**Product**
A six-axis palletizing robot arm with a suction tool and a 3D camera, for unloading and stacking cartons.

**Who needs it, and why**
- Warehouses and packing lines where people still lift cartons by hand.
- Cartons arrive in mixed positions, so the arm must see each one, pick it from above and set it down in any orientation.

**Performance**
- Payload 60 kg at the flange, tool included, with its centre of gravity up to 200 mm ahead of the flange.
- Reach 2.05 m from the waist axis to the wrist centre.
- Speeds, each axis alone: 175°/s for waist, shoulder and elbow; 250°/s for roll and bend; 360°/s for the last turn.
- The waist covers a full circle. The tool turns ±180° while pointing down.
- Picks repeat within 0.5 mm.
- Smallest carton 250 × 250 mm.
- If power or air fails, neither arm nor carton may drop.

**Size and mass**
- At most 550 kg with the tool, so that a small forklift can place it.
- Foot and plugged-in connectors within 600 × 900 mm of floor.

**Must fit**
- Tool flange to ISO 9409-1-100-6-M8.
- M16 floor anchors.
- The chosen 3D camera: 530 × 82 × 76 mm, 3.6 kg.
- A separate control cabinet giving 400 V three-phase and 24 V; air at 6 bar.

**Environment**
- Indoors, dusty, occasional spray, up to 45 °C.

**Business**
- 300 a year.
- A mid-priced industrial machine: cost matters, but downtime costs the customer more.
- We are a machine builder with our own foundry and machine shop. Milling is three-axis, and the lathe takes 500 mm of length.

**Design reasoning**

**What the load does to the arm**

The worst static case is the arm stretched level, with the load 135 + 200 = 335 mm beyond the wrist centre. I allow 140 kg for the upper arm with its motors and wrist, centred 0.3 m ahead of the elbow, 23 kg for the elbow's reducer and 65 kg for the lower arm.

- Shoulder: 9.81 × (60 × 2.21 + 140 × 1.2 + 23 × 0.9 + 65 × 0.45) = 3,440 N m.
- Elbow: 9.81 × (60 × 1.31 + 140 × 0.3) = 1,180 N m.
- Bend, and roll with the wrist bent square: 60 × 9.81 × 0.335 = 197 N m from the load alone.

**1. Links that add up to 2.05 m**

The shoulder stands 175 mm ahead of the waist axis. The lower arm is 900 mm long; the upper arm is 960 mm long and set 175 mm above the elbow. Stretched: 175 + 900 + √(960² + 175²) = 2,051 mm.

A rod linkage could keep the elbow's motor and reducer, about 35 kg, down at the shoulder. That saves 35 × 9.81 × 0.9 = 310 N m, but the rod and its cranks restrict the elbow's swing. On these estimates the shoulder drive just carries the load without that saving, so the motor sits in the elbow.

**2. A lower arm held on one side**

A forked arm needs a second bearing in line at each end, and encloses the elbow. I hold the arm on the right only and let the elbow housing hang back over the middle. With 200 kg about 100 mm beside the elbow's reducer and the load swung sideways, the static tilting moment there is roughly 400 N m. Its bearings take 4,000 N m.

The arm is a cored box of ductile iron. Twelve M12 screws hold it to the shoulder reducer. At 70 kN each and 0.15 friction they grip 12 × 70 × 0.15 × 0.095 = 12 kN m, against a drive peak of 7 kN m.

**3. Six motors, geared from the speeds asked**

All motors run to 5,000 rpm, so speed sets each ratio.

| Axis | Ratio | Speed possible | Static need | Rated / peak drive |
|---|---|---|---|---|
| Waist | 146 | 205°/s | none | 1,500 / 3,600 N m |
| Shoulder | 170 | 176°/s | 3,440 N m | 3,450 / 7,000 N m |
| Elbow | 170 | 176°/s | 1,180 N m | 1,580 / 3,400 N m |
| Roll | 114 | 263°/s | 197 N m | 270 / 540 N m |
| Bend | 105.6 | 284°/s | 197 N m | 240 / 500 N m |
| Turn | 80.2 | 374°/s | 58 N m | 130 / 260 N m |

The turn figure, with that axis level, is 40 kg of goods on the disc, 101 mm off the axis, plus the camera, 3.6 kg at 533 mm. Every axis ends in a bought cycloidal reducer with its own main bearings. The gears ahead of it then matter less, since the reducer divides their play. The spur gears' teeth are hobbed and hardened but not ground, so they will be louder than ground ones.

Taken as point masses, the stretched arm has about 660 kg m² round the waist. The peak torque brings that to 175°/s in about 0.56 s.

**4. A full circle at the waist, with cables through it**

A fixed stop block 28 mm wide, meeting a 34 mm pin at 198 mm radius, would take 62/198 rad = 18° out of the circle. A swinging dog lets the pin travel to 2° past ±180° either way.

The 28 mm harness rises through the hollow reducer. A 74 mm bore takes a fixed sleeve of 70/62 mm, and inside it an acetal liner of 60/54 mm that turns with the frame. A loop under the base deck takes up the twist.

**5. Wrist motors at the elbow**

Each wrist motor is 170 mm long and weighs 2.8 kg. In the wrist, those for bend and turn would each take almost the whole width of a 180 mm fork, and their 5.6 kg would load every axis behind them. At the elbow they sit near its axis, and two concentric shafts run through the arm tube.

- The inner shaft is 12 mm thick and turns at 3,290 rpm. Over 658 mm between bearings it would whirl at about 3,400 rpm. A bush halfway halves the span and raises that roughly fourfold.
- The shafts are 679 and 631 mm long, beyond the lathe's 500 mm, so each is shrunk together from two halves.
- Bevel gears in the fork's root and spur gears in its cheeks lead on toward the bend and turn reducers.

Roll and bend also turn the later shafts. The controller must cancel this, and the speeds hold for each axis alone.

**6. Iron below, aluminium at the elbow**

Base, turning frame, lower arm, tube, fork and tilt housing are ductile iron, for stiffness round gears and bearings. The elbow housing, gear housing and cast covers are A356, because their mass loads the shoulder. Elbow and gear housing are separate castings: a three-axis mill can't reach the gear chamber otherwise.

The elbow's stop lugs are aluminium too. They take 3,400 / 0.186 = 18.3 kN. I estimate 80 to 100 MPa at the root, which is about the yield strength of A356 as cast, so a hard stop could bend them. Elbow and gear housing are therefore heat-treated to T6, which about doubles that strength; the model's material doesn't name it yet. A stop at full speed asks for more: the load alone, at 1.31 m and 175°/s, brings ½ × 60 × 4.0² = 480 J, and if the damper gives 22 mm, half its length, the force peaks at 2 × 480 / 0.022 = 44 kN. The shoulder has the same dampers, and there the load alone brings ½ × 60 × (2.21 × 3.05)² = 1,360 J. The waist's dog has no damper, and the stretched arm brings ½ × 660 × 3.05² = 3,070 J. Longer dampers and stouter lugs must be sized for elbow and shoulder, and a damped stop for the waist, and all three tested.

**7. One disc, with its vacuum trapped when the air fails**

The foam ring has a 150 mm bore. At 0.7 bar of vacuum it holds 17,670 mm² × 0.07 = 1,240 N. The tool weighs about 20 kg, so 40 kg of goods, or 392 N, leaves a factor of 3.2 at rest. The disc is 200 mm across, and its foam ends 80 mm below the frame's floor, so the frame stays above neighbouring cartons of equal height.

Each ejector draws from the manifold through a non-return valve. A normally closed valve lets the carton go.

**8. Cables and hoses**

The harness leaves the frame through a sealed hood, loops past the shoulder, is clamped twice on the lower arm and enters the elbow through a plate. No motor cable passes the wrist. The tool's data, supply, valve and air lines plug in at a shelf on the elbow and run outside the tube with slack for the roll.

**Making**

- Large castings: sand cast with cores, elbow and gear housing heat-treated, registers milled, painted. Heavy places need risers or chills.
- Spur gears: turned, hobbed, case-hardened, bores or shanks ground.
- Shafts, spindle, trunnion, tool flange: turned from heat-treated bar or ground shafting.
- Connector box, brackets, plates: cut from sheet or plate, bent where needed, coated.
- Tool frame: sawn aluminium box tube and plates, welded.
- Bumpers and dampers: moulded rubber. Flat gaskets: cut from sheet.
- Bought: motors with brakes and resolvers, reducers, bevel gears, bearings, seals, valves, ejectors, camera.

**Assembly and service**

1. Fit sleeve, stop dog and drain hose to the base.
2. Join waist reducer and frame on the bench, lower them on and screw them from beneath.
3. Fit the waist motor, shoulder reducer, lower arm and shoulder motor.
4. Fit the elbow housing with its reducer.
5. Build the wrist and shim its bevel gears. Build the tube into the gear housing, add shafts and wrist, and join this upper arm to the elbow.
6. Fit the elbow and wrist motors. Shift the wrist motors to set their meshes.
7. Lay the harness, close box and covers, fill with oil, fit the tool.

The elbow cover parts on a diagonal, so taking it off exposes four motors. Gear rooms have oil plugs.

**Check against the brief**

- Payload 60 kg, centre 200 mm out: to be tested. The static torques fit, but the shoulder's 3,440 of 3,450 N m rests on estimated masses, and 1 kg more in the upper arm uses up the margin. The arm must be weighed first; if it is heavier, the shoulder needs a stronger motor. The tool leaves 40 kg for goods; with the tool's own centre taken at the flange, a 40 kg carton taller than about 290 mm puts the common centre beyond 200 mm.
- Reach: met, 2,051 mm.
- Speeds: met by the gearing for each axis alone; at full load to be tested, once the shoulder motor's heat is worked out: raising the stretched arm takes 3,440 × 3.05 = 10.5 kW, and the motor is rated 5 kW. **Missed** at waist and shoulder with a 40 kg carton at full reach: it pulls sideways with 40 × 3.05² × 2.05 = 760 N, or 700 N at the shoulder's 1.88 m, and at a friction of 0.5 the foam grips only 0.5 × (1,240 − 392) = 420 N, so both must run slower. For a twofold grip the controller caps the arm's speed by load and reach, here to √(420 / 2 / (40 × 2.05)) = 1.6 rad/s or 92°/s, and eases starts and stops. I ask the buyer whether that is fast enough.
- Waist full circle: met, ±180°, up to a shoulder angle of +90°. Further down, the lower arm would meet the base's bumper bracket.
- Tool turn ±180°: **missed**. With the tool down, a camera leg rubs the camera cable from −90° and meets the wrist cover at about −103°; the other way, a leg meets the deeper right-hand cover soon after +90°. The bare flange turns ±400°. The bracket and cable route need more work: camera and legs must pass beneath wrist and tube, at a height to be worked out with the camera's view and the upper arm's slope, and the cable must join the valve and air lines above them.
- Repeatability 0.5 mm: to be tested. At full reach that is 0.8 arcmin at the waist, so its reducer's play, not yet specified, must be smaller.
- Carton 250 mm: met by the 200 mm disc for one standing free; **missed** in a close stack. The slack loop of valve and air lines hangs about 270 mm below the foam at the frame's rear, where it meets neighbouring cartons, and needs another route. A sprung retractor on the upper arm must draw it up from the frame's top beside the flange, clear above the camera's legs, and the tool's own hoses and leads, which dip up to about 60 mm below the foam, must be tied up to the frame.
- Seeing each carton: to be tested. The camera looks square to the flange's axis, so with the tool down it sees ahead, not below; a view from above needs the tool tipped. A pose for that within the bend's range, or a bracket that aims the camera down, must be found.
- Power failure: met for an arm at rest. The brakes hold 35 × 170 = 5,950 N m at the shoulder, 2,720 at the elbow and 422 at the bend. How far a loaded arm runs on from full speed, and whether the foam keeps its carton when the brakes close on a moving arm, are to be tested.
- Air failure: **missed** for porous cartons, which leak off, as there is no reservoir. Airtight ones stay held until foam or valves leak; that time is to be measured. An air tank with a non-return valve and a pressure switch must feed the ejectors until the arm has set the carton down; its size has to be worked out. If a power cut stops arm and compressor together, a porous carton still drops once the tank is empty, so the cell must keep people out from under it. The need stays open: such cartons call for a catch from beneath, or the buyer must rule them out.
- Mass: planned at 445 kg; a heavier estimate with harness is 495 kg. Both are under 550; to be weighed.
- Floor space: met, 512 × 758 mm with the power plug.
- Flange, anchors, camera mounting, 400 V and 24 V: met, by six M8 on a 100 mm circle, four M16 studs, four M6 screws, and motors and brakes for those voltages. The anchors' pull at peak torque is still to be calculated for the floor.
- 6 bar air: not shown at the tool. Both ejectors draw through 3 m of hose with a 4 mm bore; its pressure drop decides whether it must be wider.
- Dust, spray and 45 °C: gaskets and seals are in place; to be tested, after a heat sum for the four motors shut in the elbow.
- Cost at 300 a year: not costed; to be priced before release.
- Downtime: not shown. The lives of reducers, bearings and harness have to be worked out.

Other weak spots: the shoulder's cable loop stands out about 460 mm from the waist axis, 520 with the lower arm level ahead, and the cell must leave that free. Lower arm, elbow housing, its cover and gear housing may hold shrink voids, so their first castings are X-rayed.

Four changes are still to be worked out, and the model that follows doesn't have them. The stops of waist, shoulder and elbow and the air tank hold up its release, as people could be hurt; so do the camera bracket, which the tool's ±180° turn needs, and the hose routes, which close stacking needs.

design.py (build123d, millimetres) builds the pieces and their assembly, and ends with product, the parts list, where each made piece names the folder of its shop programs. Its other words: bodies: what moves as one, the first standing still; joins: how the copies of a body hold; joints: a tree, each at 0 in the pose drawn; loops: pins that close a linkage; couples: gears, screws, belts and cables; followers: pushed along until they touch; order: each copy with the way it comes from, and how far; show: about six seconds of the product at work; stands: false if it is held, hung or bolted down; mounted: what a wall, door or bench holds; pushed: stays until it is moved on; yearly: how many are made in a year; spec: the ratings, loads, sizes and flows of such a product; drives: what moves each axis; tools: tool points with their payload; harnesses: wires and cables with their ends, holds and runs, cut to length; tolerances: datums, sizes and fits that matter, by piece. Part 1 of 6:

FILE: design.py
"""Six-axis palletizing robot, 60 kg to 2.05 m, with a suction tool and a camera. It faces -x; its right side is +y."""
import math
from collections import namedtuple
from functools import cache

from build123d import *


X, Y, Z = Vector(1, 0, 0), Vector(0, 1, 0), Vector(0, 0, 1)
ZERO = Vector(0, 0, 0)

SHOULDER = Vector(-175, 0, 495)
LOWER_ARM, ELBOW_RISE, UPPER_ARM, WRIST = 900, 175, 960, 135
SHOULDER_POSE, ELBOW_POSE, BEND_POSE = -21.5, 17.5, 98
WAIST_RANGE, SHOULDER_RANGE, ELBOW_RANGE = (-180, 180), (-90, 150), (-180, 75)
ROLL_RANGE, BEND_RANGE, TURN_RANGE = (-400, 400), (-125, 120), (-400, 400)

# ---- Shop practice
STOCK = 3  # on cast faces that are machined
# Many inside corners of the castings are drawn sharp
# Base, frame and lower arm are too large for the mill; they are cut in light passes on the gantry machine, and the frame's large threads are tapped in a jig
# Every screw and lock nut goes in with thread lock, which also seals the threads that run through into oil
# The joint faces of gear housing, wrist reducers, spindle, wrist, trunnion, wrist covers, entry plate and its cover take anaerobic flange sealant
LEAD_IN, REAM_SHORT = 0.5, 0.5
EDGE_BREAK = 0.3  # cut edges that a hand meets are chamfered by this much, or tumbled; most are drawn square
FACED_EDGE = 5  # the cast round of a boss that is faced, which leaves no square edge
SLIP = 0.04  # the play in a register
K5, WARM, SNUG, PRESS = 0.01, 0.015, 0.02, 0.05  # the interference in a bearing, in a hub of 20 that goes on at 130 C, in other ground hubs, and in a bored seat
BOND = 0.02  # the play in a small hub, which slides on cold with retaining compound
DOWEL, LOOSE_DOWEL = 8, 8.03  # reamed for the end that is pressed in, and for the end that slides
PITCH = {3: 0.5, 4: 0.7, 5: 0.8, 6: 1, 8: 1.25, 10: 1.5, 12: 1.75, 16: 2, 20: 2.5}
CLEAR = {3: 3.4, 4: 4.5, 5: 5.5, 6: 6.6, 8: 9, 10: 11, 12: 13.5, 16: 18.5}
GAUGE = (6, 6)  # each axis has a pair of reamed seats that stand in line at its zero, for the pins of the calibration gauge

# ---- Cycloidal reducers, measured from the flange's seat toward the carrier's face
Reducer = namedtuple("Reducer", "flange thick spigot back face carrier bore case_circle case_screw carrier_circle carrier_screw ratio")
WAIST_REDUCER = Reducer(296, 18, 256, 60, 36, 220, 74, 276, 10, 180, 12, 34)
SHOULDER_REDUCER = Reducer(316, 24, 272, 44, 73, 232, 0, 294, 12, 190, 12, 170)
ELBOW_REDUCER = Reducer(238, 18, 202, 54, 50, 170, 0, 220, 10, 140, 10, 170)
CASE_SCREWS, CARRIER_SCREWS = 16, 12

# ---- The wrist's cycloidal reducers, one at each output, measured back from the carrier's face. Bolts through the carrier hold what it drives
Gearbox = namedtuple("Gearbox", "flange near far body length carrier hub case_circle case_screw case_screws bolt_circle bolt bolt_angles ratio")
ROLL_REDUCER = Gearbox(150, 23, 38, 126, 64, 100, 56, 138, 6, 12, 74, 8, range(0, 360, 45), 33)
BEND_REDUCER = Gearbox(133, 24, 41, 113, 54, 94, 36, 123, 5, 12, 72, 8, [pair + aside for pair in (30, 150, 270) for aside in (-12, 12)], 33)
TURN_REDUCER = Gearbox(110, 12, 28, 88, 54, 76, 28, 100, 6, 6, 63, 6, range(0, 360, 45), 33)
CARRIER_PROUD, CARRIER_PILOT = 10, 52

# ---- Servo motors, measured back from the flange's seat
Motor = namedtuple("Motor", "side corner length flange spigot circle screw shaft reach")
WAIST_MOTOR = Motor(130, 23, 245, 14, 100, 145, 8, 28, 58)
SHOULDER_MOTOR = Motor(160, 27, 243, 14, 100, 180, 10, 28, 58)
ELBOW_MOTOR = Motor(130, 23, 205, 14, 100, 145, 8, 28, 58)
WRIST_MOTOR, PINION_SHANK = Motor(80, 15, 170, 11, 70, 90, 6, 20, 10), 14
MOTOR_RINGS, RING_GROOVE = {100: 106, 70: 73}, (2.7, 1.5)  # the O ring in a flange's face, by the spigot
# A motor with a pinion has this play in its register. It is shifted until its mesh has 0.04 to 0.15 of backlash at the tightest spot, then tightened
MOTOR_SHIFT = 0.5
DRAW_BOLT_AT, DRAW_THREAD = -79, 20  # the bolt that holds a reducer's input gear on its motor's shaft

# ---- Spur gears
# The machines can't grind flanks. The teeth are cut thin enough for the quench, and the bore is ground true to them afterwards
Gear = namedtuple("Gear", "module teeth backlash shift", defaults=(0,))  # backlash comes off each tooth; every mesh lies ahead of a reducer, which divides its play
WAIST_PINION, CENTRE_GEAR = (Gear(2, teeth, 0.1) for teeth in (26, 112))
ROLL_PINION, ROLL_WHEEL, BEND_PINION, BEND_INPUT_WHEEL, TURN_PINION, TURN_INPUT_WHEEL = (Gear(1, teeth, 0.05) for teeth in (37, 128, 55, 110, 52, 79))
CROSS_PINION, IDLER, CHEEK_WHEEL = (Gear(1.5, teeth, 0.06) for teeth in (30, 54, 48))


def centres(a, b):
    return a.module * (a.teeth + b.teeth) / 2


def polar(radius, angle, first=X, second=Y):
    return (first * math.cos(math.radians(angle)) + second * math.sin(math.radians(angle))) * radius


# ---- Base. Outlines are corners (u, v) or (u, v, radius)
BASE_FLOOR, BASE_TOP, BASE_WEB, BASE_DECK = 6, 160, 132, 125
BASE_PROFILE = [(0, BASE_FLOOR), (230, BASE_FLOOR), (226, 94, 30), (212, BASE_DECK, 6), (128, BASE_DECK + 2, 8), (118, BASE_TOP + STOCK), (0, BASE_TOP + STOCK)]
BASE_ROOM = [(0, -30), (217, -30), (215, 90, 25), (203, 114, 8), (116, 116, 6), (108, BASE_WEB - STOCK), (0, BASE_WEB - STOCK)]
FEET = [(60, 272, 41, 31), (180, 258, 54, 44), (300, 272, 41, 31)]  # direction, tip, half width, half width of its notch
FOOT_TOP, FOOT_HOLE, FRONT_HOLES, NOTCH_BACK, GUSSET_TOP = 32, 248, (-236, 21), 192, 143
FRONT_STUD = 54  # the front foot would lift when the arm reaches backward
RIB_ANGLES, RIB_WIDTH, RIB_TOP, RIB_HOLE = (94, 116, 139, 221, 244, 266), 22, 138, 194
WAIST_GAUGE = polar(161, RIB_ANGLES[-1])
DECK_PLUG, DECK_PLUG_AT = 25, polar(186, 279) + Z * (BASE_DECK - 1)
CARRIER_PORT, WAIST_DRAIN = -55, Vector(-135, 0, 146)  # the waist's oil leaves through the reducer's carrier, the hub and a hose
RIB_PROFILE = [(110, 120), (213, 120), (208, RIB_TOP, 3), (172, RIB_TOP, 20), (110, 156)]
BOX_FACE, BOX_TOP, BOX_HALF = 295, 192, 170
BOX_SIDE = [(130, BASE_FLOOR), (BOX_FACE + STOCK, BASE_FLOOR), (BOX_FACE + STOCK, BOX_TOP), (224, BOX_TOP, 6), (218, 146, 20), (190, 112, 12), (130, 110)]
BOX_MOUTH = (140, 30, 170)  # half width, sill, lintel
BOX_SCREWS = [Vector(BOX_FACE, y, z) for y in (-152, 152) for z in (28, 100, 168)]
BRACKET_SCREWS = [Vector(x, -107, BOX_TOP + 2) for x in (243, 268)]
SLEEVE, SLEEVE_BORE, SLEEVE_TOP, SLEEVE_RING = 70, 62, 299, 161
LINER, LINER_BORE, LINER_COLLAR, LINER_ENDS = 60, 54, 80, (128, 305)  # it turns with the frame, and keeps the harness off the sleeve
WAIST_SEAT = 192
BASE_CLAMP = Vector(-10, -155, 104)
BOTTOM_PLATE, BOTTOM_SHEET, BOTTOM_LAND, BOTTOM_ANGLES = 452, 3, 9, range(15, 360, 30)
SKIRT_BEAD = [(208, BASE_FLOOR), (230, BASE_FLOOR), (230, 25, 3), (208, 25, 3)]  # it feeds the screw bosses from the feet, and is open where the cables enter
BREATHER, BREATHER_AT = 12, Vector(170, 70, 5)  # in the bottom plate
BOTTOM_SCREWS = [polar(210, angle) + Z * BOTTOM_LAND for angle in BOTTOM_ANGLES]
# The stop pin swings a dog against either wall of its pocket, which stops the waist two degrees past the end of its range.
# Lying there, its nose still reaches inside the pin's circle, so that the pin swings it back from the other side
DOG_AT, DOG_LENGTH, DOG_WIDTH, DOG_THICK, DOG_SWING, DOG_PIN, DOG_EYE = Vector(260, 0, 160), 92, 28, 20, 36, 16, 18

# ---- Turning frame
DRUM_TOP, DRUM_CEILING = 305, 292
DRUM_PROFILE = [(0, 186), (171, 186), (175, 198, 10), (173, DRUM_TOP - 3, 18), (0, DRUM_TOP + 3)]
DRUM_ROOM = [(0, 150), (125, 150), (125, 205), (129, 205), (129, 226, 4), (161, 232, 8), (161, DRUM_CEILING - 2, 12), (0, DRUM_CEILING - 2)]
WALL_FACE, SHOULDER_SEAT, SHOULDER_MOTOR_SEAT = 42, 22, -75
WALL_PROFILE = [(0, -45), (122, -45, 3), (126, -50, 3), (132, -50, 3), (136, -44, 2), (141, -44, 2), (144, -49, 3), (152, -49, 3), (156, -41, 3), (176, -38, 8), (178, 0), (176, WALL_FACE), (0, WALL_FACE)]
WALL_ROOM = [(0, -100), (47, -100), (47, -60), (68, -56, 6), (70, -33, 6), (163, -30, 8), (163, -10, 6), (137, -9, 4), (137, 9), (133, 9), (133, SHOULDER_SEAT + STOCK),
             (157, SHOULDER_SEAT + STOCK), (157, 45), (155, 75), (0, 75)]
WEB_OUTLINE = [(-338, 430), (-262, 258, 25), (-224, 233, 10), (-150, 233), (-120, 296), (52, 296), (36, 410, 120), (-8, 545), (-175, 495)]
EAR_OUTLINE = [(-232, 655), (-218, 684, 8), (-160, 684, 8), (-146, 669, 10), (-10, 654, 22), (0, 520), (-100, 560)]
EYE_OUTLINE = [(-78, 646, 7), (-20, 641, 14), (-14, 574, 5)]
BRANCH_PAD, PAD_HOLE = [(-44, 446, 12), (4, 436, 12), (36, 300), (-98, 300), (-94, 352, 20)], Vector(10, -50, 331)
WAIST_MOTOR_ANGLE, WAIST_MOTOR_SEAT = 8, 338
WAIST_MOTOR_AT = polar(centres(WAIST_PINION, CENTRE_GEAR), WAIST_MOTOR_ANGLE) + Z * WAIST_MOTOR_SEAT
WAIST_MESH = (266, 286)
# The pin also meets range stops that the user may screw on the ribs
STOP_PIN_AT, STOP_PIN, STOP_SHANK, STOP_PIN_LENGTH = Vector(-198, 0, 236), 34, 30, 84
WALL_BOSSES = [Vector(-60, -58, 602), Vector(-56, -58, 495), Vector(-12, -52, 490)]
WALL_PLUGS = [SHOULDER + Vector(0, -54, z) for z in (112, -112)]
DRUM_PLUG, TOWER_PLUG = Vector(14, -176, 262), Vector(158, -56, 320)
SLEEVE_SEAL_AT = DRUM_CEILING + 9
CABLE_ARCH = [(-32, DRUM_TOP + 5), (37, DRUM_TOP + 5), (37, 364, 16), (-32, 364, 16)]
CABLE_HOOD = [(-42, 296), (46, 296), (46, 374, 16), (-42, 374, 24)]  # closes the arch, but for the seat of the harness's seal
HARNESS_SEAL, HARNESS_SEAL_AT = (44, 14), Vector(14, 78, 333)
FRAME_CLAMP, BRANCH_CLAMP = Vector(HARNESS_SEAL_AT.X, 132, 310), Vector(-18, -66, 384)
DAMPER_ANGLE, SHOULDER_DAMPER, ELBOW_DAMPER, DAMPER_THICK = 22, 202, 186, 25
SPACER = (6.2, 8)  # a steel sleeve, so that no screw clamps through rubber
OVERRUN = 2  # degrees from the end of a range to its damper
REAR_OVERRUN = 1  # behind the shoulder, where the damper's stroke ends over the harness

# ---- Lower arm, from the shoulder axis. Rows: height, half width, inner face, outer face, inner and outer bevel
ARM_ROWS = [(0, 132, 98, 192, 20, 14), (225, 124, 88, 230, 30, 32), (450, 119, 110, 248, 32, 34), (675, 113, 137, 251, 26, 32), (LOWER_ARM, 102, 149, 210, 10, 12)]
ARM_BEVEL, ARM_PARTING = 42, 170
ARM_ROOM_ROWS = [(110, 118, 108, 205, 20, 21), (340, 113, 106, 232, 27, 29), (570, 108, 133, 244, 26, 30), (800, 98, 155, 226, 14, 20)]
SHOULDER_HUB = [(0, 45), (172, 45), (171, 72, 40), (150, 122, 60), (137, 150, 40), (136, 186, 12), (0, 188)]
SHOULDER_HUB_ROOM = [(0, 25), (161.5, 25), (160.5, 72, 10), (148, 100, 6), (126, 100, 4), (124, 90), (113, 90), (113, 92), (73, 92), (66, 175, 15), (0, 179)]
ELBOW_HUB = [(0, 137), (101, 137), (106, 150, 10), (106.5, ARM_PARTING), (105.5, 204, 10), (0, 207)]
SHOULDER_HEADS, ELBOW_HEADS = 120, 162
WINDOWS, WINDOW = (425, 615), (64, 88, 27)
SHOULDER_DAMPER_SEAT, ELBOW_DAMPER_SEAT = 87, 138
ARM_CLAMPS = [Vector(0, 239, 255), Vector(0, 257, 670)]
ARM_BUMPER, ARM_EYE = Vector(-128, 158, 305), Vector(0, 67, 198)

# ---- Elbow, from the elbow axis. Each lobe is a list of side outlines at a y
UPPER_LOBE = [(-197, [(-135, 132), (-135, 284), (0, 286, 300), (112, 279, 38), (148, 172, 60), (147, 88, 8), (130, 64, 6), (-60, 100)]),
              (-167, [(-135, 110), (-135, 308), (0, 311, 300), (131, 304, 45), (173, 177, 60), (172, 86, 8), (142, 56, 6), (-60, 80)]),
              (77, [(-135, 110), (-135, 318), (0, 321, 300), (131, 312, 45), (174, 180, 60), (173, 86, 8), (142, 54, 6), (-60, 78)]),
              (102, [(-135, 112), (-135, 296), (0, 298, 300), (114, 289, 38), (151, 176, 60), (150, 92, 8), (130, 70, 6), (-60, 90)])]
LOWER_LOBE = [(-231, [(-48, -102, 14), (-48, 110, 10), (112, 58, 22), (125, 26, 30), (105, -72, 28), (10, -94, 150)]),
              (-193, [(-96, -120, 20), (-96, 142, 10), (136, 66, 14), (144, 40, 20), (106, -94, 28), (10, -114, 150)]),
              (-166, [(-135, -126, 32), (-135, 152, 10), (139, 68, 14), (146, 42, 20), (101, -101, 28), (10, -121, 150)]),
              (40, [(-135, -138, 32), (-135, 152, 10), (142, 68, 14), (150, 42, 20), (101, -109, 28), (10, -131, 150)])]
ELBOW_WALL, COVER_WALL = 7, 5
GEAR_FACE, WRIST_MOTOR_SEAT = -135, -117  # the gear housing is a casting of its own
ELBOW_SEAT, ELBOW_MOTOR_SEAT, BARREL_FLOOR = 92, 12, 32
ELBOW_BARREL = [(0, ELBOW_MOTOR_SEAT - STOCK), (90, ELBOW_MOTOR_SEAT - STOCK), (96, 23), (114, 25, 5), (121, 42), (122, ELBOW_SEAT + STOCK), (0, ELBOW_SEAT + STOCK)]
BARREL_COLLAR = [(0, 66), (118, 66), (132, 84), (132, 102), (0, 102)]  # joins the barrel to the side wall
ELBOW_BARREL_ROOM = [(0, 0), (47, 0), (47, BARREL_FLOOR), (102, BARREL_FLOOR, 4), (102, 79), (98, 79), (98, ELBOW_SEAT + STOCK), (119, ELBOW_SEAT + STOCK), (119, 135), (0, 135)]
# The elbow's stop lugs have flared roots. Under the rear one the side wall is doubled, and a rib ties it to the front wall
LUG_FLARE, LUG_TOP = [(-4, 10), (0.5, 9.5), (1.5, 6), (4, 2.8), (10, 0)], 130  # height over the wall, and how far the root stands out there
LUG_PAD, LUG_PAD_FACE = [(-124, 100), (-14, 100), (-14, 190, 30), (-60, 228, 30), (-124, 228)], 89
LUG_RIB, LUG_RIB_SPAN = [(-124, 98), (-124, 62), (-66, 66, 30), (-6, 98)], (160, 173)
ELBOW_PLUGS = [(Y * 60 + way * 119, way) for way in (-X, -Z)]  # to fill and to drain
SPLIT = Plane((50, -50, 0), x_dir=(1, 1, 0), z_dir=(1, -1, 0))  # the cover parts on a diagonal
COVER_SCREWS = [(-192, 266, 180), (-192, 156, 180), (-188, 60, 180), (-188, -84, 180), (-70, 298, 90), (70, 302, 90), (134, 240, 15), (154, 120, 0), (82, -50, 325),
                (-30, -110, 275)]  # on the split, each with the way its scallop opens
COVER_FLANGE, COVER_SCALLOP, GASKET = 12, 11.5, 1
RIM_BEAD = (18, 17)  # width and depth of the housing's rim under the cover, which feeds the screw bosses
RIM_WAIST = [(-177, 36), (20, 36), (20, 140), (-177, 140)]  # where the mouths of the two lobes run together
ELBOW_PAD = Vector(-72, -70, -122)
ELBOW_BOSSES = [Vector(-119, -201, z) for z in (183, 263)]
ENTRY, ENTRY_PLATE = Vector(-148, -62, -42), (150, 70)
ENTRY_SCREWS = [ENTRY + Vector(0, y, z) for y in (-66, 66) for z in (-26, 26)]
ROLL_AXIS = Z * ELBOW_RISE
MOTOR_STAGES = [(ROLL_PINION, ROLL_WHEEL, 187.5), (BEND_PINION, BEND_INPUT_WHEEL, 117), (TURN_PINION, TURN_INPUT_WHEEL, 45)]  # with the motor's direction from the roll axis
WRIST_MOTOR_AXES = [ROLL_AXIS + polar(centres(pinion, wheel), angle, Y, Z) for pinion, wheel, angle in MOTOR_STAGES]
SUMP_ANGLE = 225
SUMP_AXIS = ROLL_AXIS + polar(93, SUMP_ANGLE, Y, Z)  # of the oil channel along the nose
GEAR_DRAIN, GEAR_FILL = SUMP_AXIS + X * -340, Vector(-214, -135, 250)
GEAR_BOX = [(-197, 128, 22), (-197, 284, 12), (-167, 308, 12), (77, 318, 12), (102, 296, 12), (102, 128, 5)]
GEAR_ROOM = [(-166, 138, 10), (-174, 250, 14), (-150, 276, 14), (-96, 274, 10), (-84, 298, 10), (36, 302, 10), (54, 272, 14), (88, 260, 10), (88, 175), (-60, 138)]
GEAR_BOX_FRONT, NOSE_FACE = -216, -345
NOSE_ROWS = [(NOSE_FACE - STOCK, 75, 0), (-290, 86, 1), (-235, 102, 6), (-195, 113, 12)]  # x, radius, how far its middle lies up and to the left
LONG_SCREWS = [Vector(-199, y, z) for y, z in ((-176, 274), (-180, 150), (-110, 292), (80, 286))]
SHORT_SCREWS = [Vector(-159, y, z) for y, z in ((-136, 46), (10, 52))]
SCALLOP_ANGLES = (135, 200, 90, 30, 225, 280)  # the way that each of these screws' pockets opens
GEAR_FLANGE = [(-172, 140), (-152, 34, 20), (-66, 12, 70), (24, 36, 20), (100, 96, 10), (100, 140)]
GEAR_CHIN = [(-124, 138), (-96, 96, 20), (-50, 78, 70), (10, 80, 20), (56, 108, 10), (56, 138)]
GEAR_DOWELS = [Vector(GEAR_FACE, -184, 222), Vector(GEAR_FACE, 56, 300)]
HORN_CLAMP = Vector(-212, 82, 62)
# The tool's lines are plugged in at a shelf on the gear housing's right side
SHELF_PAD, SHELF, SHELF_LEVEL = Vector(-176, 108, 238), (60, 66, 2), 214
SHELF_SCREWS = [SHELF_PAD + X * x for x in (-11, 11)]
SHELF_SOCKETS = [Vector(SHELF_PAD.X + x, SHELF_PAD.Y + y, SHELF_LEVEL) for x in (15, -15) for y in (22, 51)]
CLIP_PAD, CLIP_REACH, CLIP_BAND = Vector(-164, 55, 319), 15, 2  # on its top they are clipped
LINE_CLIPS = {"Camera": (12, CLIP_PAD, -1), "Valve": (10, CLIP_PAD - X * 20, 1)}  # bundle, screw and side

# ---- Tube and wrist, from the wrist centre; +x runs back to the elbow
TUBE_FACE, TUBE_END, TUBE_HEADS, SPINDLE_FACE = 205, 613, 227, 605
TUBE_FLARE = [(TUBE_FACE - STOCK, 91, 75, 36), (222, 91, 75, 36), (278, 59, 56, 42), (305, 52, 52, 42), (420, 52, 52, 42), (560, 57, 57, 48)]  # x, half width, half height, corner
TUBE_ROOT = [(0, 520), (52, 520), (58, 556, 60), (73, 588, 20), (74, TUBE_END + STOCK), (0, TUBE_END + STOCK)]
TUBE_ROOM = [(0, 180), (17, 180), (17, 236), (50, 240, 6), (44, 290, 30), (46, 530, 20), (49, 574, 10), (22, 580, 4), (22, 640), (0, 640)]
WRIST_SCREWS = [Vector(TUBE_FACE, y, z) for y in (-68, 68) for z in (-48, 48)]
SPINDLE, SPINDLE_BORE, SPINDLE_CIRCLE, SPINDLE_HEADS, SPINDLE_END, ROLL_BEARING = 100, 32, 68, 699, 712, 628
SLOT, CHEEK, CHEEK_FLOOR, BEVEL_ROOM = 58, 90, 77, (41, 38)
FORK_SIDE = [(0, 88, 76), (62, 86, 74), (CHEEK + STOCK, 82, 50)]  # y, radius round the bend axis, half height at the root
IDLER_AXIS = centres(CHEEK_WHEEL, IDLER)
CROSS_AXIS = IDLER_AXIS + centres(IDLER, CROSS_PINION)
SLOT_OUTLINE = [(-120, -110), (150, -110), (150, -80), (122, -57, 30), (92, -38, 25), (92, 38, 25), (122, 57, 30), (150, 80), (150, 110), (-120, 110)]
CHEEK_SCREWS = [(-77, 0), (-14, 75.5), (-14, -75.5), (108, 40), (108, -40), (173, 0)]
WRIST_PLUGS = [Vector(188, -CHEEK, z) for z in (26, -26)]
CHEEK_DOME = [(0, 0), (82, 0), (81, 5, 3), (58, 18, 4), (38, 19), (36, 21, 1), (0, 21.5)]
COVER_PAD = Vector(108, 0, 14)  # the bar across the left cover
DEEP_COVER = 32  # on the right, over the bend reducer
TILT_RADIUS, TILT_WAIST, TILT_HALF = 86, (78, 24), 56
TILT_PLUG = Z * (TILT_WAIST[0] - 2)
BEND_FACE, TURN_FACE = 48, -84  # of the reducers' carriers
BEND_SEAT, TURN_SEAT = BEND_FACE + BEND_REDUCER.near, TURN_FACE + TURN_REDUCER.far
TRUNNION, TRUNNION_PILOT, TRUNNION_CIRCLE, TRUNNION_HEADS, TRUNNION_END, BEND_BEARING = 70, 44, 55, 71, 26, 65.5
FLANGE, FLANGE_THICK, FLANGE_CIRCLE, FLANGE_RECESS, NECK, FLANGE_FOOT = 125, 14, 100, 63, 50, 10  # ISO 9409-1-100-6-M8
FLANGE_PIN = Y * FLANGE_CIRCLE / 2

# ---- Drive line of the wrist, from the wrist centre
Key = namedtuple("Key", "width height length sunk")  # parallel keys to DIN 6885
ROD_KEY, CROSS_KEY, SHAFT_KEY, MOTOR_KEY = Key(3, 3, 10, 1.8), Key(4, 4, 12, 2.5), Key(5, 3, 12, 1.8), Key(8, 7, 40, 4)
Bearing = namedtuple("Bearing", "bore outer width")
B6000, B6202, B6204, B6304 = Bearing(10, 26, 8), Bearing(15, 35, 11), Bearing(20, 47, 14), Bearing(20, 52, 15)
B6814, B6904, B6918, HK1212 = Bearing(70, 90, 10), Bearing(20, 37, 9), Bearing(90, 125, 18), Bearing(12, 18, 12)
ROLL_SEAL, BEND_SEAL, SHAFT_SEAL, ROD_SEAL = Bearing(SPINDLE, 125, 12), Bearing(TRUNNION, 85, 7), Bearing(25, 40, 7), Bearing(12, 16, 3)
CIRCLIPS = {35: (37, 1.5), 47: (49.5, 1.75), 52: (55, 2)}  # DIN 472, by the bore: groove and thickness
SHAFT_BEARING, SHAFT_BORE = TUBE_FACE + 6, 14
ROLL_WHEEL_AT, BEND_WHEEL_AT, TURN_WHEEL_AT, BACK_WALL = SPINDLE_END + ROLL_REDUCER.length + 1, 789, 811, UPPER_ARM + GEAR_FACE
ROLL_MESH, BEND_MESH, TURN_MESH = (ROLL_WHEEL_AT, BEND_WHEEL_AT), (795, 805), (TURN_WHEEL_AT, 821)
ROLL_WHEEL_CIRCLE = 47
MOTOR_STUB = UPPER_ARM + WRIST_MOTOR_SEAT - WRIST_MOTOR.reach
# The cheeks, right and left: where the cross shaft's bearings begin, and where the hubs of its pinion and of the wheel do
CROSS_BEARINGS, CHEEK_HUBS = ((45, 71), (42, 58)), (97, 72)
MITRE_BEARINGS = (31, 61)
STUB, HUB_LENGTH, CHEEK_TEETH = 12, 17, 11
IDLER_PINS, IDLER_FLOORS = (50, 26), [CHEEK_FLOOR + hub - CHEEK_HUBS[1] for hub in CHEEK_HUBS]
IDLER_ROOM = CHEEK - CHEEK_FLOOR
# Mitres; toe and back are measured from the apex, back to the shoulder. Between each and its shoulder lie shims, 1 thick as drawn.
# They are chosen from 0.55 to 1.45 by the measured place of the shoulder, so that the gear stands within 0.03 of the mounting distance at which it was lapped
Bevel = namedtuple("Bevel", "module teeth face toe back hub bore key pocket", defaults=(None,))
SHIM, BEVEL_BACKLASH = 1, 0.04
MITRE = Bevel(1.5, 24, 7, 14, 28, 16, 10, ROD_KEY)
BEND_BEVEL_PINION = Bevel(2, 32, 10, 26, SHAFT_BEARING - CROSS_AXIS, 30, 20 + K5 - WARM, SHAFT_KEY, (B6000.outer, MITRE.back + B6000.width))
BEND_BEVEL_WHEEL = Bevel(2, 32, 10, 26, CROSS_BEARINGS[0][0], 26, STUB, CROSS_KEY)
END_WASHER, END_GAP, END_THREAD = (16, 3), 0.5, 11  # a shaft ends short of its hub, so that the washer and its screw clamp the hub
# The rod's seal sits in the end of the bend shaft itself, where no keyway leads round it
BEND_SHAFT, BEND_SHOULDERS = (CROSS_AXIS + 39, BEND_MESH[1] + ROD_SEAL.width + 1), (SHAFT_BEARING + B6304.width, BEND_WHEEL_AT - B6904.width)
TURN_SHAFT, TURN_SHOULDERS = (CROSS_AXIS + MITRE.toe + END_GAP, BACK_WALL + B6000.width - END_GAP), (CROSS_AXIS + MITRE.back + B6000.width, TURN_WHEEL_AT)
# Each long shaft is shrunk together from two halves, as the lathe takes 500
# The turn shaft's pin hole is drilled and reamed through both halves once they are joined
Splice = namedtuple("Splice", "at d length")
BEND_SPLICE, TURN_SPLICE, SPLICE_PIN = Splice(470, 20, 22), Splice(440, 8, 18), 3
ROD_BUSH, ROD_BUSH_AT = (12.1, 16, 12), BEND_SPLICE.at + BEND_SPLICE.length + 1  # it steadies the turn shaft, which would whirl at full speed
MITRE_KEY_AT, BEVEL_KEY_AT = ((bevel.toe + bevel.back) / 2 for bevel in (MITRE, BEND_BEVEL_WHEEL))
BEND_SHAFT_KEYS, TURN_SHAFT_KEYS = (198, BEND_WHEEL_AT + 7.5), (CROSS_AXIS + MITRE_KEY_AT, TURN_WHEEL_AT + 7)

# ---- Connector box, brackets and clamps
PANEL_FACE, PANEL_HALF, PANEL_SPAN, PANEL_SHEET = 372, 141, (18, 178), 2
PANEL_BACK = PANEL_FACE - PANEL_SHEET
FLOOR_EAR = (6, 156)  # width and reach: the floor runs on under the panel's flanges, so that the gasket is pressed all round
BUTTONS = [Vector(PANEL_FACE, y, z) for z in (150, 126) for y in (45, 72, 99)]
POWER_SOCKET, SIGNAL_SOCKET = Vector(PANEL_FACE, 46, 60), Vector(PANEL_FACE, 119, 76)
SOCKET_HOLES, SOCKET_OPENING, SOCKET_SHELL, SOCKET_INSERT = (103, 32), (86, 36), (93, 43), (84, 34)  # bulkhead housing of size 16B
EARTH_AT, BASE_EARTH = Vector(PANEL_FACE, 84, 92), Vector(250, 115, 16)
CLINCH_HOLE = 5.4
BLANKS, BLANK, SERVICE_PLATE = [Vector(PANEL_FACE, -66, z) for z in (144, 72)], (104, 44, 3), (104, 65, 20)
PANEL_OPENING = (76, 28)
USER_SOCKETS, USER_HOLE = [Vector(322, PANEL_HALF, z) for z in (152, 124, 76, 48)], 16.4  # data, supply, valves and air for the tool
BRAKE_BOARD, BRAKE_BOARD_AT = (110, 62), Vector(PANEL_BACK - 12, 72, 138)
RESOLVER_BOARD, RESOLVER_BOARD_AT = (128, 84), Vector(PANEL_BACK - 12, -66, 72)
BOARD_THICK, BOARD_EDGE = 1.6, 5
BUMPER, BUMPER_SEAT = (52, 56, 13), 6
BRACKET_OUTLINE = [(231, 194), (284, 194, 10), (322, 224, 20), (343, 258, 30), (342, 346, 5), (334, 348), (333, 364, 5), (321, 364, 5), (320, 350), (312, 350), (312, 266, 30), (292, 228, 20), (281, 208, 4), (231, 208)]
BRACKET_THICK, BRACKET_BUMPER = 40, Vector(312, -107, 320)
CLAMP, CLAMP_SCREWS = (70, 30, 46), 52  # a split block on the screw spacing of DIN 3015 group 5, drawn shut as one piece
SADDLE_WIDTH = 20  # the frame's clamp is a low saddle, which the lower arm clears when it lies on its rear damper
# A bracket under it leads the shoulder's loop up and back, over the base's bumper bracket
LOOP_SHEET, LOOP_REACH, LOOP_SKEW, LOOP_RISE, LOOP_TAB = 3, 117, 40, 45, 70
MAIN, TRUNK, BRANCH, ENTERING = 28, 29, 26, 24  # the bundles' diameters
GROMMET_AT, ENTRY_THICK = ENTRY + Y * 26, 8
ENTRY_COVER, ENTRY_COVER_AT = (54, 52), X * -30  # on the entry plate, over the opening for a user's cables

# ---- Tool, from the middle of the flange's face
DECK, DECK_HALF, RAIL, RAIL_WALL, FLOOR_SHEET, FOOT_SHEET = 10, 100, (40, 60), 5, 3, 8
TOOL_FRONT, TOOL_REAR, TOOL_HALF = -190, 200, 303
RAIL_LEVEL, FLOOR_LEVEL = -DECK - RAIL[1] / 2, -DECK - RAIL[1] - FLOOR_SHEET
LONG_RAILS = (-TOOL_HALF + RAIL[0] / 2 + 3, -90, 90, TOOL_HALF - RAIL[0] / 2 - 3)
DISC_AT, DISC, DISC_THICK, DISC_HUB, FOAM, FOAM_BORE = Vector(-101, 0, -120), 200, 18, 20, 15, 150
DISC_PORT = DISC_AT - Y * 58
STEM, STEM_END, STEM_PIN, STEM_FLANGE, STEM_PILOT = 28, 25, 11, 70, 20  # pressed into the disc, then drilled and reamed with it for the pin; flanged under the deck
STEM_SCREWS = [Vector(x, y) for x in (-9, 9) for y in (-25, 25)]
CAMERA_AT, CAMERA = Vector(-495, 0, 261), (76, 530, 82)
LEG_OUTLINE = [(-191, FOOT_SHEET), (-121, FOOT_SHEET), (-121, 74, 20), (-435, 300, 20), (-489, 300), (-489, 230), (-454, 230, 10), (-191, 37, 10)]
LEG_SIDE, LEG_SHEET = 78, 6
FOOT_SCREWS = [Vector(x, y, FOOT_SHEET) for x in (-176, -136) for y in (-50, 50)]
CAMERA_SCREWS = [CAMERA_AT + Vector(LEG_SHEET, y, z) for y in (-45, 45) for z in (-18, 22)]
VALVES = [Vector(62, y, -DECK) for y in (LONG_RAILS[0], LONG_RAILS[-1])]
VACUUM_PORT, AIR_TEE = Vector(-16, -42, 10), Vector(20, -56, 28)  # on the manifold
EJECTORS, EJECTOR = [Vector(TOOL_REAR, y, RAIL_LEVEL) for y in (-146, 146)], (176, 54, 36)
# A plug-in non-return valve joins each ejector to the manifold: the vacuum stays when the air fails or one ejector is idle, until the manifold's release valve opens
CHECK_VALVE, CHECK_RINGS = (10, 16, 24), (-6, 6)  # bore, diameter and length


# ======== Sketches and features that many pieces share

def outline(corners, at=Plane.XY):
    """A closed wire through corners (u, v), rounded where one is given as (u, v, radius)."""
    spots, ends, edges = [Vector(c[0], c[1]) for c in corners], [], []
    for k, (corner, spot) in enumerate(zip(corners, spots)):
        if len(corner) == 2:
            ends.append([spot])
            continue
        back, on = (spots[k - 1] - spot).normalized(), (spots[(k + 1) % len(spots)] - spot).normalized()
        half = math.radians(back.get_angle(on)) / 2
        leg = corner[2] / math.tan(half)
        ends.append([spot + back * leg, spot + (back + on).normalized() * corner[2] * (1 / math.sin(half) - 1), spot + on * leg])
    for this, following in zip(ends, ends[1:] + ends[:1]):
        if len(this) == 3:
            edges.append(Edge.make_three_point_arc(*this))
        if (following[0] - this[-1]).length > 1e-6:
            edges.append(Edge.make_line(this[-1], following[0]))
    return at * Wire(edges)


def inset(corners, by):
    """The corners of an outline moved inward."""
    spots = [Vector(c[0], c[1]) for c in corners]
    sense = math.copysign(1, sum(a.cross(b).Z for a, b in zip(spots, spots[1:] + spots[:1])))
    inward = [Z.cross(b - a).normalized() * sense for a, b in zip(spots, spots[1:] + spots[:1])]
    moved = [spot + (inward[k - 1] + inward[k]) * (by / (1 + inward[k - 1].dot(inward[k]))) for k, spot in enumerate(spots)]
    return [(spot.X, spot.Y, *(max(r - by, 2) for r in corner[2:])) for spot, corner in zip(moved, corners)]


def oblong(width, height, radius=0, centre=(0, 0)):
    return [(centre[0] + u * width / 2, centre[1] + v * height / 2, *([radius] if radius else [])) for u, v in ((-1, -1), (1, -1), (1, 1), (-1, 1))]


def facing(spot, up):
    """The plane at spot that looks along up."""
    return Plane(spot, x_dir=Y if abs(up.X) > 0.99 else X - up * up.X, z_dir=up)


def side(y):
    """The plane for outlines (x, z) at that y; it looks along -y."""
    return Plane.XZ.offset(-y)


def prism(corners, at, depth):
    return Solid.extrude(Face(outline(corners, at)), at.z_dir * depth)


def lofted(sections, ruled=True):
    return Solid.make_loft([outline(corners, at) for corners, at in sections], ruled)


def drafted(corners, at, depth, by):
    return lofted([(corners, at), (inset(corners, by), at.offset(depth))])


def turned(profile, spot=ZERO, up=Z):
    """A profile of corners (radius, height) revolved about the line through spot."""
    return facing(spot, up) * Solid.revolve(Face(outline(profile, Plane.XZ)), 360, Axis.Z)


def rod(d, low, high, spot=ZERO, up=Z):
    return Solid.make_cylinder(d / 2, high - low, facing(spot + up * low, up))


def boss(d, deep, spot, up, slope=0.08, edge=2):
    """A round boss with draft, whose top is at spot."""
    return turned([(0, -deep), (d / 2 + slope * deep, -deep), (d / 2, 0, edge), (0, 0)], spot, up)


def ring(spot, up, circle, count, start=0):
    plane = facing(spot, up)
    return [spot + polar(circle / 2, start + 360 * k / count, plane.x_dir, plane.y_dir) for k in range(count)]


def shifted(spots, by):
    return [spot + by for spot in spots]


def seated(spots, up):
    return [facing(spot, up).location for spot in spots]


# Machined features. up is the way the tool comes from; spots lie on a pocket's floor and at a hole's mouth.
class Seat(namedtuple("Seat", "name spots up d high fit", defaults=(False,))):
    """A round face or pocket; a fit has a lead-in at its mouth."""
    def shape(self):
        r = self.d / 2
        mouth = [(r, self.high - LEAD_IN), (r + LEAD_IN, self.high)] if self.fit else [(r, self.high)]
        return turned([(0, 0), (r, 0), *mouth, (0, self.high)])


class Flat(namedtuple("Flat", "name spots up width length high corner", defaults=(11,))):
    """An oblong face or pocket."""
    def shape(self):
        return prism(oblong(self.width, self.length, self.corner), Plane.XY, self.high)


class Recess(namedtuple("Recess", "name spots up d high mouth")):
    """A groove or back face behind a bore."""
    def shape(self):
        return rod(self.d, 0, self.high)


class BackChamfer(namedtuple("BackChamfer", "name spots up d high")):
    """A lead-in of 30 degrees at the far end of a bore."""
    def shape(self):
        return turned([(0, 0), (self.d / 2 + self.high * math.tan(math.pi / 6), 0), (self.d / 2, self.high), (0, self.high)])


class Hole(namedtuple("Hole", "name spots up d depth reamed", defaults=(False,))):
    """A reamed hole is drilled under size, and the reamer stops short of the drill's cone."""
    def drill(self):
        return round(self.d - (0.2 if self.d <= 13 else 0.5) * self.reamed, 1)

    def shape(self):
        r, core = self.d / 2, self.drill() / 2
        step = [(core, REAM_SHORT - self.depth), (r, REAM_SHORT - self.depth)] * self.reamed
        return turned([(0, -self.depth - 0.6 * core), (core, -self.depth), *step, (r, 1), (0, 1)])


class Thread(namedtuple("Thread", "name spots up d depth")):
    """A tapped hole, drilled two pitches deeper than its thread."""
    def shape(self):
        r, core, drilled = self.d / 2, (self.d - PITCH[self.d]) / 2, self.depth + 2 * PITCH[self.d]
        return turned([(0, -drilled - 0.6 * core), (core, -drilled), (core, -self.depth), (r, -self.depth), (r, 1), (0, 1)])


def machine(cuts):
    """Takes machined features out of the part that is being built."""
    add([place * cut.shape() for cut in cuts for place in seated(cut.spots, cut.up)], mode=Mode.SUBTRACT)


def case_ring(reducer, seat, up):
    return ring(seat, up, reducer.case_circle, CASE_SCREWS, 180 / CASE_SCREWS)


def carrier_ring(reducer, seat, up):
    return ring(seat, up, reducer.carrier_circle, CARRIER_SCREWS, 180 / CARRIER_SCREWS)


def motor_ring(motor, seat, up):
    return ring(seat, up, motor.circle, 4, 45)


def gearbox_ring(box, seat, up):
    return ring(seat, up, box.case_circle, box.case_screws)


def bolt_ring(box, face, up):
    plane = facing(face, up)
    return [face + polar(box.bolt_circle / 2, angle, plane.x_dir, plane.y_dir) for angle in box.bolt_angles]


def trunnion_ring(height, up=Z):
    return ring(up * height, up, TRUNNION_CIRCLE, 6)


def spindle_ring(height, up=Z):
    return ring(up * height, up, SPINDLE_CIRCLE, 8, 22.5)


def gauge_seat(spot, up):
    return Hole("seat for the zero gauge", [spot], up, *GAUGE, True)


def circlip_groove(bore, spot, up):
    groove, thick = CIRCLIPS[bore]
    return Recess("circlip groove", [spot], up, groove, thick + 0.1, bore)


def end_thread(height, up):
    return Thread("thread for the end screw", [Z * height], up, 4, END_THREAD)


def clamp_screws(spot, across=X):
    return [spot + across * way * CLAMP_SCREWS / 2 for way in (-1, 1)]


def lug_outline(centre, radius, angle, way, length=30):
    """A stop lug whose radial face stands at angle (from +z toward -x), with its body on the side of way."""
    out, on = polar(1, angle, Z, -X), polar(way, angle + 90, Z, -X)
    corners = [centre + out * (radius + r) + on * t for r, t in ((-17, 0), (17, 0), (15, length), (-15, length))]
    return [(c.X, c.Z, 4) for c in corners]


def lug(centre, radius, angle, way, y0, y1):
    return drafted(lug_outline(centre, radius, angle, way), side(y0), y0 - y1, 1)


def elbow_lug(angle, way, wall, length):
    stop = lug_outline(ZERO, ELBOW_DAMPER, angle, way, length)
    return lofted([*((inset(stop, -out), side(wall + high)) for high, out in LUG_FLARE), (inset(stop, 0.6), side(LUG_TOP))])


# ======== Base

def dog_pocket(wall=0):
    swing = math.radians(DOG_SWING)
    apex = DOG_AT.X + (DOG_WIDTH / 2 + wall) / math.sin(swing)
    return [(apex, 0, 12 + wall), *((205, way * (apex - 205) * math.tan(swing)) for way in (1, -1))]


@cache
def base_skin():
    with BuildPart() as skin:
        add(turned(BASE_PROFILE))
        section = [(-BOX_HALF, 0), (BOX_HALF, 0), (BOX_HALF - 8, BOX_TOP, 14), (8 - BOX_HALF, BOX_TOP, 14)]
        add(prism(section, Plane.YZ, 320) & prism(BOX_SIDE, side(200), 400))
        for angle, toe, half, notch in FEET:
            gusset = [(toe, half, BASE_FLOOR), (toe - 1, half - 0.5, FOOT_TOP), (231, half - 1.7, 84), (206, half - 3, GUSSET_TOP)]
            add(Rot(0, 0, angle) * lofted([([(120, -h), (tip, -h, 5), (tip, h, 5), (120, h)], Plane.XY.offset(z)) for tip, h, z in gusset]))
            add(Rot(0, 0, angle) * drafted(oblong(toe - 220, 2 * half, 5, (toe / 2 + 110, 0)), Plane.XY.offset(BASE_FLOOR), -BASE_FLOOR - STOCK, 0.5))
            add(Rot(0, 0, angle) * drafted(oblong(100, 2 * notch, 12, (NOTCH_BACK + 50, 0)), Plane.XY.offset(FOOT_TOP + 2), 112, -3), mode=Mode.SUBTRACT)
            add(Rot(0, 0, angle) * drafted(oblong(100, 2 * notch - 8, 8, (184, 0)), Plane.XY.offset(BASE_DECK + 3), 20, -2), mode=Mode.SUBTRACT)
        rib = prism(RIB_PROFILE, side(20), 40) & prism([(-RIB_WIDTH / 2 - 2, 118), (RIB_WIDTH / 2 + 2, 118), (RIB_WIDTH / 2 - 2, 158), (2 - RIB_WIDTH / 2, 158)], Plane.YZ, 220)
        add([Rot(0, 0, angle) * rib for angle in RIB_ANGLES])
        add(drafted(oblong(62, 44, 5), facing((BRACKET_SCREWS[0] + BRACKET_SCREWS[1]) / 2 + Vector(4, 0, -4), Z), 6, 1))
        add(drafted(oblong(30, 30, 4, (WAIST_DRAIN.X + 15, 0)), Plane.XY.offset(BASE_DECK), BASE_TOP - BASE_DECK - 1, 0.6))
        add([drafted(dog_pocket(), Plane.XY.offset(DOG_AT.Z - 2), 40, -1), turned([(0, -2), (17, -2), (18, 38), (0, 38)], DOG_AT)], mode=Mode.SUBTRACT)
        add(boss(24, 5, DOG_AT + Z * 2, Z))
    return skin.part


@cache
def base_core():
    """The room under the deck and in the rear box"""
    half, sill, lintel = BOX_MOUTH
    with BuildPart() as core:
        add(turned(BASE_ROOM))
        add(prism([(150, 16), (280, 16), (280, sill), (340, sill), (340, lintel), (280, lintel), (234, 172, 6), (228, 140, 20), (194, 101), (150, 100)], side(half), 2 * half))
        add([Rot(0, 0, angle) * prism(oblong(90, 2 * notch + 22, 18, (NOTCH_BACK + 33, 0)), Plane.XY.offset(BASE_FLOOR), 140) for angle, _, _, notch in FEET], mode=Mode.SUBTRACT)
        add(drafted(oblong(42, 76, 6), facing(BASE_CLAMP + Z * 16, -Z), 18, 2), mode=Mode.SUBTRACT)
        add([prism(dog_pocket(11), Plane.XY.offset(DOG_AT.Z - 13), 40), boss(36, 22, DOG_AT - Z * 32, -Z)], mode=Mode.SUBTRACT)
        add([Rot(0, 0, angle) * prism(oblong(32, 17, 8, (217, 0)), Plane.XY.offset(BASE_FLOOR), 22) for angle in BOTTOM_ANGLES], mode=Mode.SUBTRACT)
        add(Rot(0, 0, BOTTOM_ANGLES[0]) * Solid.revolve(Face(outline(SKIRT_BEAD, Plane.XZ)), BOTTOM_ANGLES[-1] - BOTTOM_ANGLES[0], Axis.Z), mode=Mode.SUBTRACT)
        add(rod(SLEEVE - 2 * STOCK, 100, BASE_TOP + STOCK))
    return core.part


def foot_holes(z):
    return [polar(FOOT_HOLE, 60) + Z * z, polar(FOOT_HOLE, 300) + Z * z, *(Vector(FRONT_HOLES[0], way * FRONT_HOLES[1], z) for way in (-1, 1))]

def base_cuts():
    seat = WAIST_SEAT - WAIST_REDUCER.face
    return [Thread("threads for range stops", [polar(RIB_HOLE, angle) + Z * RIB_TOP for angle in RIB_ANGLES], Z, 12, 12),
            Thread("drain thread", [WAIST_DRAIN], -X, 12, 14),
            Hole("drain", [WAIST_DRAIN], -X, 10, CARRIER_PORT - WAIST_DRAIN.X - 2),
            Seat("feet", [polar(FOOT_HOLE, angle) for angle, *_ in FEET], -Z, 130, 5),
            Seat("land for the bottom plate", [Z * BOTTOM_LAND], -Z, BOTTOM_PLATE + 2, BOTTOM_LAND + 1),
            Seat("face for the carrier screws", [Z * BASE_WEB], -Z, 206, 5),
            Flat("clamp pad", [BASE_CLAMP], -Z, 48, 82, 4),
            Thread("clamp threads", clamp_screws(BASE_CLAMP, Y), -Z, 6, 12),
            Thread("earth thread", [BASE_EARTH - Z * 10], -Z, 5, 12),
            Thread("bottom plate threads", BOTTOM_SCREWS, -Z, 6, 12),
            Seat("guide sleeve bores", foot_holes(15)[:2], -Z, 30, 15, True),
            Hole("floor bolt holes", foot_holes(0), -Z, CLEAR[16], FOOT_TOP + 3),
            Seat("hub face", [Z * BASE_TOP], Z, 244, 5),
            Seat("carrier register", [Z * seat], Z, WAIST_REDUCER.carrier, BASE_TOP - seat, True),
            Seat("sleeve bore", [Z * (BASE_WEB - 1)], Z, SLEEVE, seat - BASE_WEB + 1, True),
            Hole("carrier screw holes", carrier_ring(WAIST_REDUCER, Z * seat, Z), Z, CLEAR[12], 26),
            Seat("washer seats", foot_holes(FOOT_TOP), Z, 32, 4),
            Seat("deck plug seat", [DECK_PLUG_AT], Z, 38, 4),
            Seat("deck plug bore", [DECK_PLUG_AT - Z * 14], Z, DECK_PLUG, 14),
            Seat("seat of the drain's O ring", [Vector(CARRIER_PORT, 0, seat - 1.5)], Z, 16, 1.5),
            Hole("drain port", [Vector(CARRIER_PORT, 0, seat)], Z, 10, seat - WAIST_DRAIN.Z + 3),
            gauge_seat(WAIST_GAUGE + Z * 141, Z),
            Seat("dog seat", [DOG_AT], Z, 28, 3),
            Hole("dog pin hole", [DOG_AT], Z, DOG_PIN, 22, True),
            Seat("bracket pad", [(BRACKET_SCREWS[0] + BRACKET_SCREWS[1]) / 2], Z, 90, 4),
            Thread("bracket threads", BRACKET_SCREWS, Z, 8, 14),
            Flat("box face", [Vector(BOX_FACE, 0, 100)], X, 2 * BOX_HALF + 12, 204, 5),
            Thread("box threads", BOX_SCREWS, X, 6, 12)]


def make_base():
    with BuildPart() as base:
        add(base_skin())
        add(base_core(), mode=Mode.SUBTRACT)
        machine(base_cuts())
    return base.part


# ======== Turning frame

@cache
def frame_skin():
    with BuildPart() as skin:
        add(lofted([(inset(EAR_OUTLINE, by), side(y)) for y, by in ((-16, 4), (-12, 0.5), (0, 0), (12, 0.5), (16, 4))]))
        add(lofted([(inset(EYE_OUTLINE, by), side(y)) for y, by in ((-17, -2), (0, 0), (17, -2))]), mode=Mode.SUBTRACT)
        add(turned(WALL_PROFILE, SHOULDER, Y))
        add(lofted([(inset(WEB_OUTLINE, by), side(y)) for y, by in ((-40, 16), (-36, 6), (-26, 1), (0, 0), (WALL_FACE - 2, 1.5))]))
        add(turned(DRUM_PROFILE))
        add(drafted(CABLE_HOOD, side(0), -HARNESS_SEAL_AT.Y, 1.5))
        add(drafted(oblong(178, 178, 24), facing(SHOULDER + Y * -42, -Y), -42 - SHOULDER_MOTOR_SEAT + STOCK, 6))
        tower = oblong(136, 136, 16)
        add(lofted([(inset(tower, by), facing(WAIST_MOTOR_AT + Z * z, Z)) for z, by in ((-105, 34), (-62, -2), (STOCK, 0))]))
        add([boss(24, 24, spot, -Y) for spot in WALL_BOSSES])
        add([boss(32, 16, spot - Y * 2, -Y, edge=FACED_EDGE) for spot in (*WALL_PLUGS, TOWER_PLUG)])
        add(boss(30, 12, DRUM_PLUG - Y * 2, -Y, edge=FACED_EDGE))
        add(boss(72, 34, BRANCH_CLAMP - Y * 2, -Y))
        add(drafted(BRANCH_PAD, side(-32), 22, 4))
        add(drafted(oblong(86, 20, 4, (FRAME_CLAMP.X, FRAME_CLAMP.Z - 5)), side(0), -FRAME_CLAMP.Y - 20, 3))
        add([drafted(oblong(w, h, 4), facing(SHOULDER + Vector(x, 0, z), -Y), 52, 2) for x, z, w, h in ((-166, -30, 26, 36), (-42, 160, 30, 26))])  # zero marks
        add(lug(SHOULDER, SHOULDER_DAMPER, SHOULDER_RANGE[1] + DAMPER_ANGLE + OVERRUN, 1, 30, 78))
        add(lug(SHOULDER, SHOULDER_DAMPER, SHOULDER_RANGE[0] - DAMPER_ANGLE - REAR_OVERRUN, -1, 30, 78))
        add(drafted(oblong(36, 22, 7), facing(Vector(16, -164, 222), -Y), 14, -1), mode=Mode.SUBTRACT)
    return skin.part


@cache
def frame_core():
    """The two gear rooms and the cable way"""
    with BuildPart() as core:
        add(turned(DRUM_ROOM))
        add(turned([(0, -80), (34, -80, 6), (36, -34), (47, -22), (47, 30), (0, 30)], WAIST_MOTOR_AT))
        add(turned([(0, DRUM_CEILING - 10), (37, DRUM_CEILING - 10), (37, 301), (33, 302), (33, 311), (26, 335), (0, 335)]))
        seat, wall = HARNESS_SEAL
        add([drafted(CABLE_ARCH, side(HARNESS_SEAL_AT.Y - wall), 92, 2), rod(seat, -wall - 2, 6, HARNESS_SEAL_AT, Y)])
        add(turned(WALL_ROOM, SHOULDER, Y))
        add(prism(oblong(44, 18, 8), facing(Vector(-262, 0, 298), polar(1, 204, X, Z)), 30))  # slot in the nose
    return core.part


def frame_cuts():
    reducer, motor = SHOULDER + Y * SHOULDER_SEAT, SHOULDER + Y * SHOULDER_MOTOR_SEAT
    plugs = [*WALL_PLUGS, DRUM_PLUG, TOWER_PLUG]
    return [gauge_seat(SHOULDER + Vector(-176.5, 30, 0), -X),
            Seat("waist motor face", [WAIST_MOTOR_AT], Z, 182, 5),
            Seat("waist motor register", [WAIST_MOTOR_AT - Z * 10], Z, WAIST_MOTOR.spigot + MOTOR_SHIFT, 10, True),
            Thread("waist motor threads", motor_ring(WAIST_MOTOR, WAIST_MOTOR_AT, Z), Z, 8, 18),
            Thread("clamp threads", clamp_screws(FRAME_CLAMP), Z, 6, 11),
            Seat("skirt", [Z * (WAIST_SEAT - 4)], -Z, 356, 4),
            Seat("waist reducer face", [Z * WAIST_SEAT], -Z, WAIST_REDUCER.flange + 4, 8),
            gauge_seat(WAIST_GAUGE + Z * (WAIST_SEAT - 4), -Z),
            Seat("waist reducer register", [Z * (WAIST_SEAT + 14)], -Z, WAIST_REDUCER.spigot, 14, True),
            Thread("waist reducer threads", case_ring(WAIST_REDUCER, Z * WAIST_SEAT, -Z), -Z, 10, 20),
            Seat("sleeve seal bore", [Z * SLEEVE_SEAL_AT], -Z, 90, 11, True),
            Seat("liner seat", [Z * LINER_ENDS[1]], -Z, LINER_COLLAR, LINER_ENDS[1] - SLEEVE_SEAL_AT, True),
            Seat("stop pin face", [STOP_PIN_AT], -Z, 40, 6),
            Seat("stop pin bore", [STOP_PIN_AT + Z * 42], -Z, STOP_SHANK, 42, True),
            Seat("shoulder reducer face", [reducer], Y, SHOULDER_REDUCER.flange + 4, 22),
            Seat("shoulder reducer register", [reducer - Y * 14], Y, SHOULDER_REDUCER.spigot, 14, True),
            Thread("shoulder reducer threads", case_ring(SHOULDER_REDUCER, reducer, Y), Y, 12, 24),
            Flat("shoulder motor face", [motor], -Y, 176, 176, 5),
            Seat("shoulder motor register", [motor + Y * 16], -Y, SHOULDER_MOTOR.spigot, 16, True),
            Thread("shoulder motor threads", motor_ring(SHOULDER_MOTOR, motor, -Y), -Y, 10, 19),
            Seat("oil plug seats", plugs, -Y, 34, 3),
            Thread("oil plug threads", plugs, -Y, 12, 14),
            Hole("oil ways", plugs[:3], -Y, 8, 26),
            Hole("oil way to the waist pinion", plugs[3:], -Y, 8, 44),
            Seat("branch clamp pad", [BRANCH_CLAMP], -Y, 76, 4),
            Thread("branch clamp threads", clamp_screws(BRANCH_CLAMP), -Y, 6, 12),
            Seat("counterbore in the pad", [PAD_HOLE], -Y, 20, 5),
            Thread("threads for the user's equipment", [*WALL_BOSSES, PAD_HOLE], -Y, 8, 14),
            Flat("clamp pad", [FRAME_CLAMP + Vector(0, -22, 12)], Y, 108, 24, 46)]
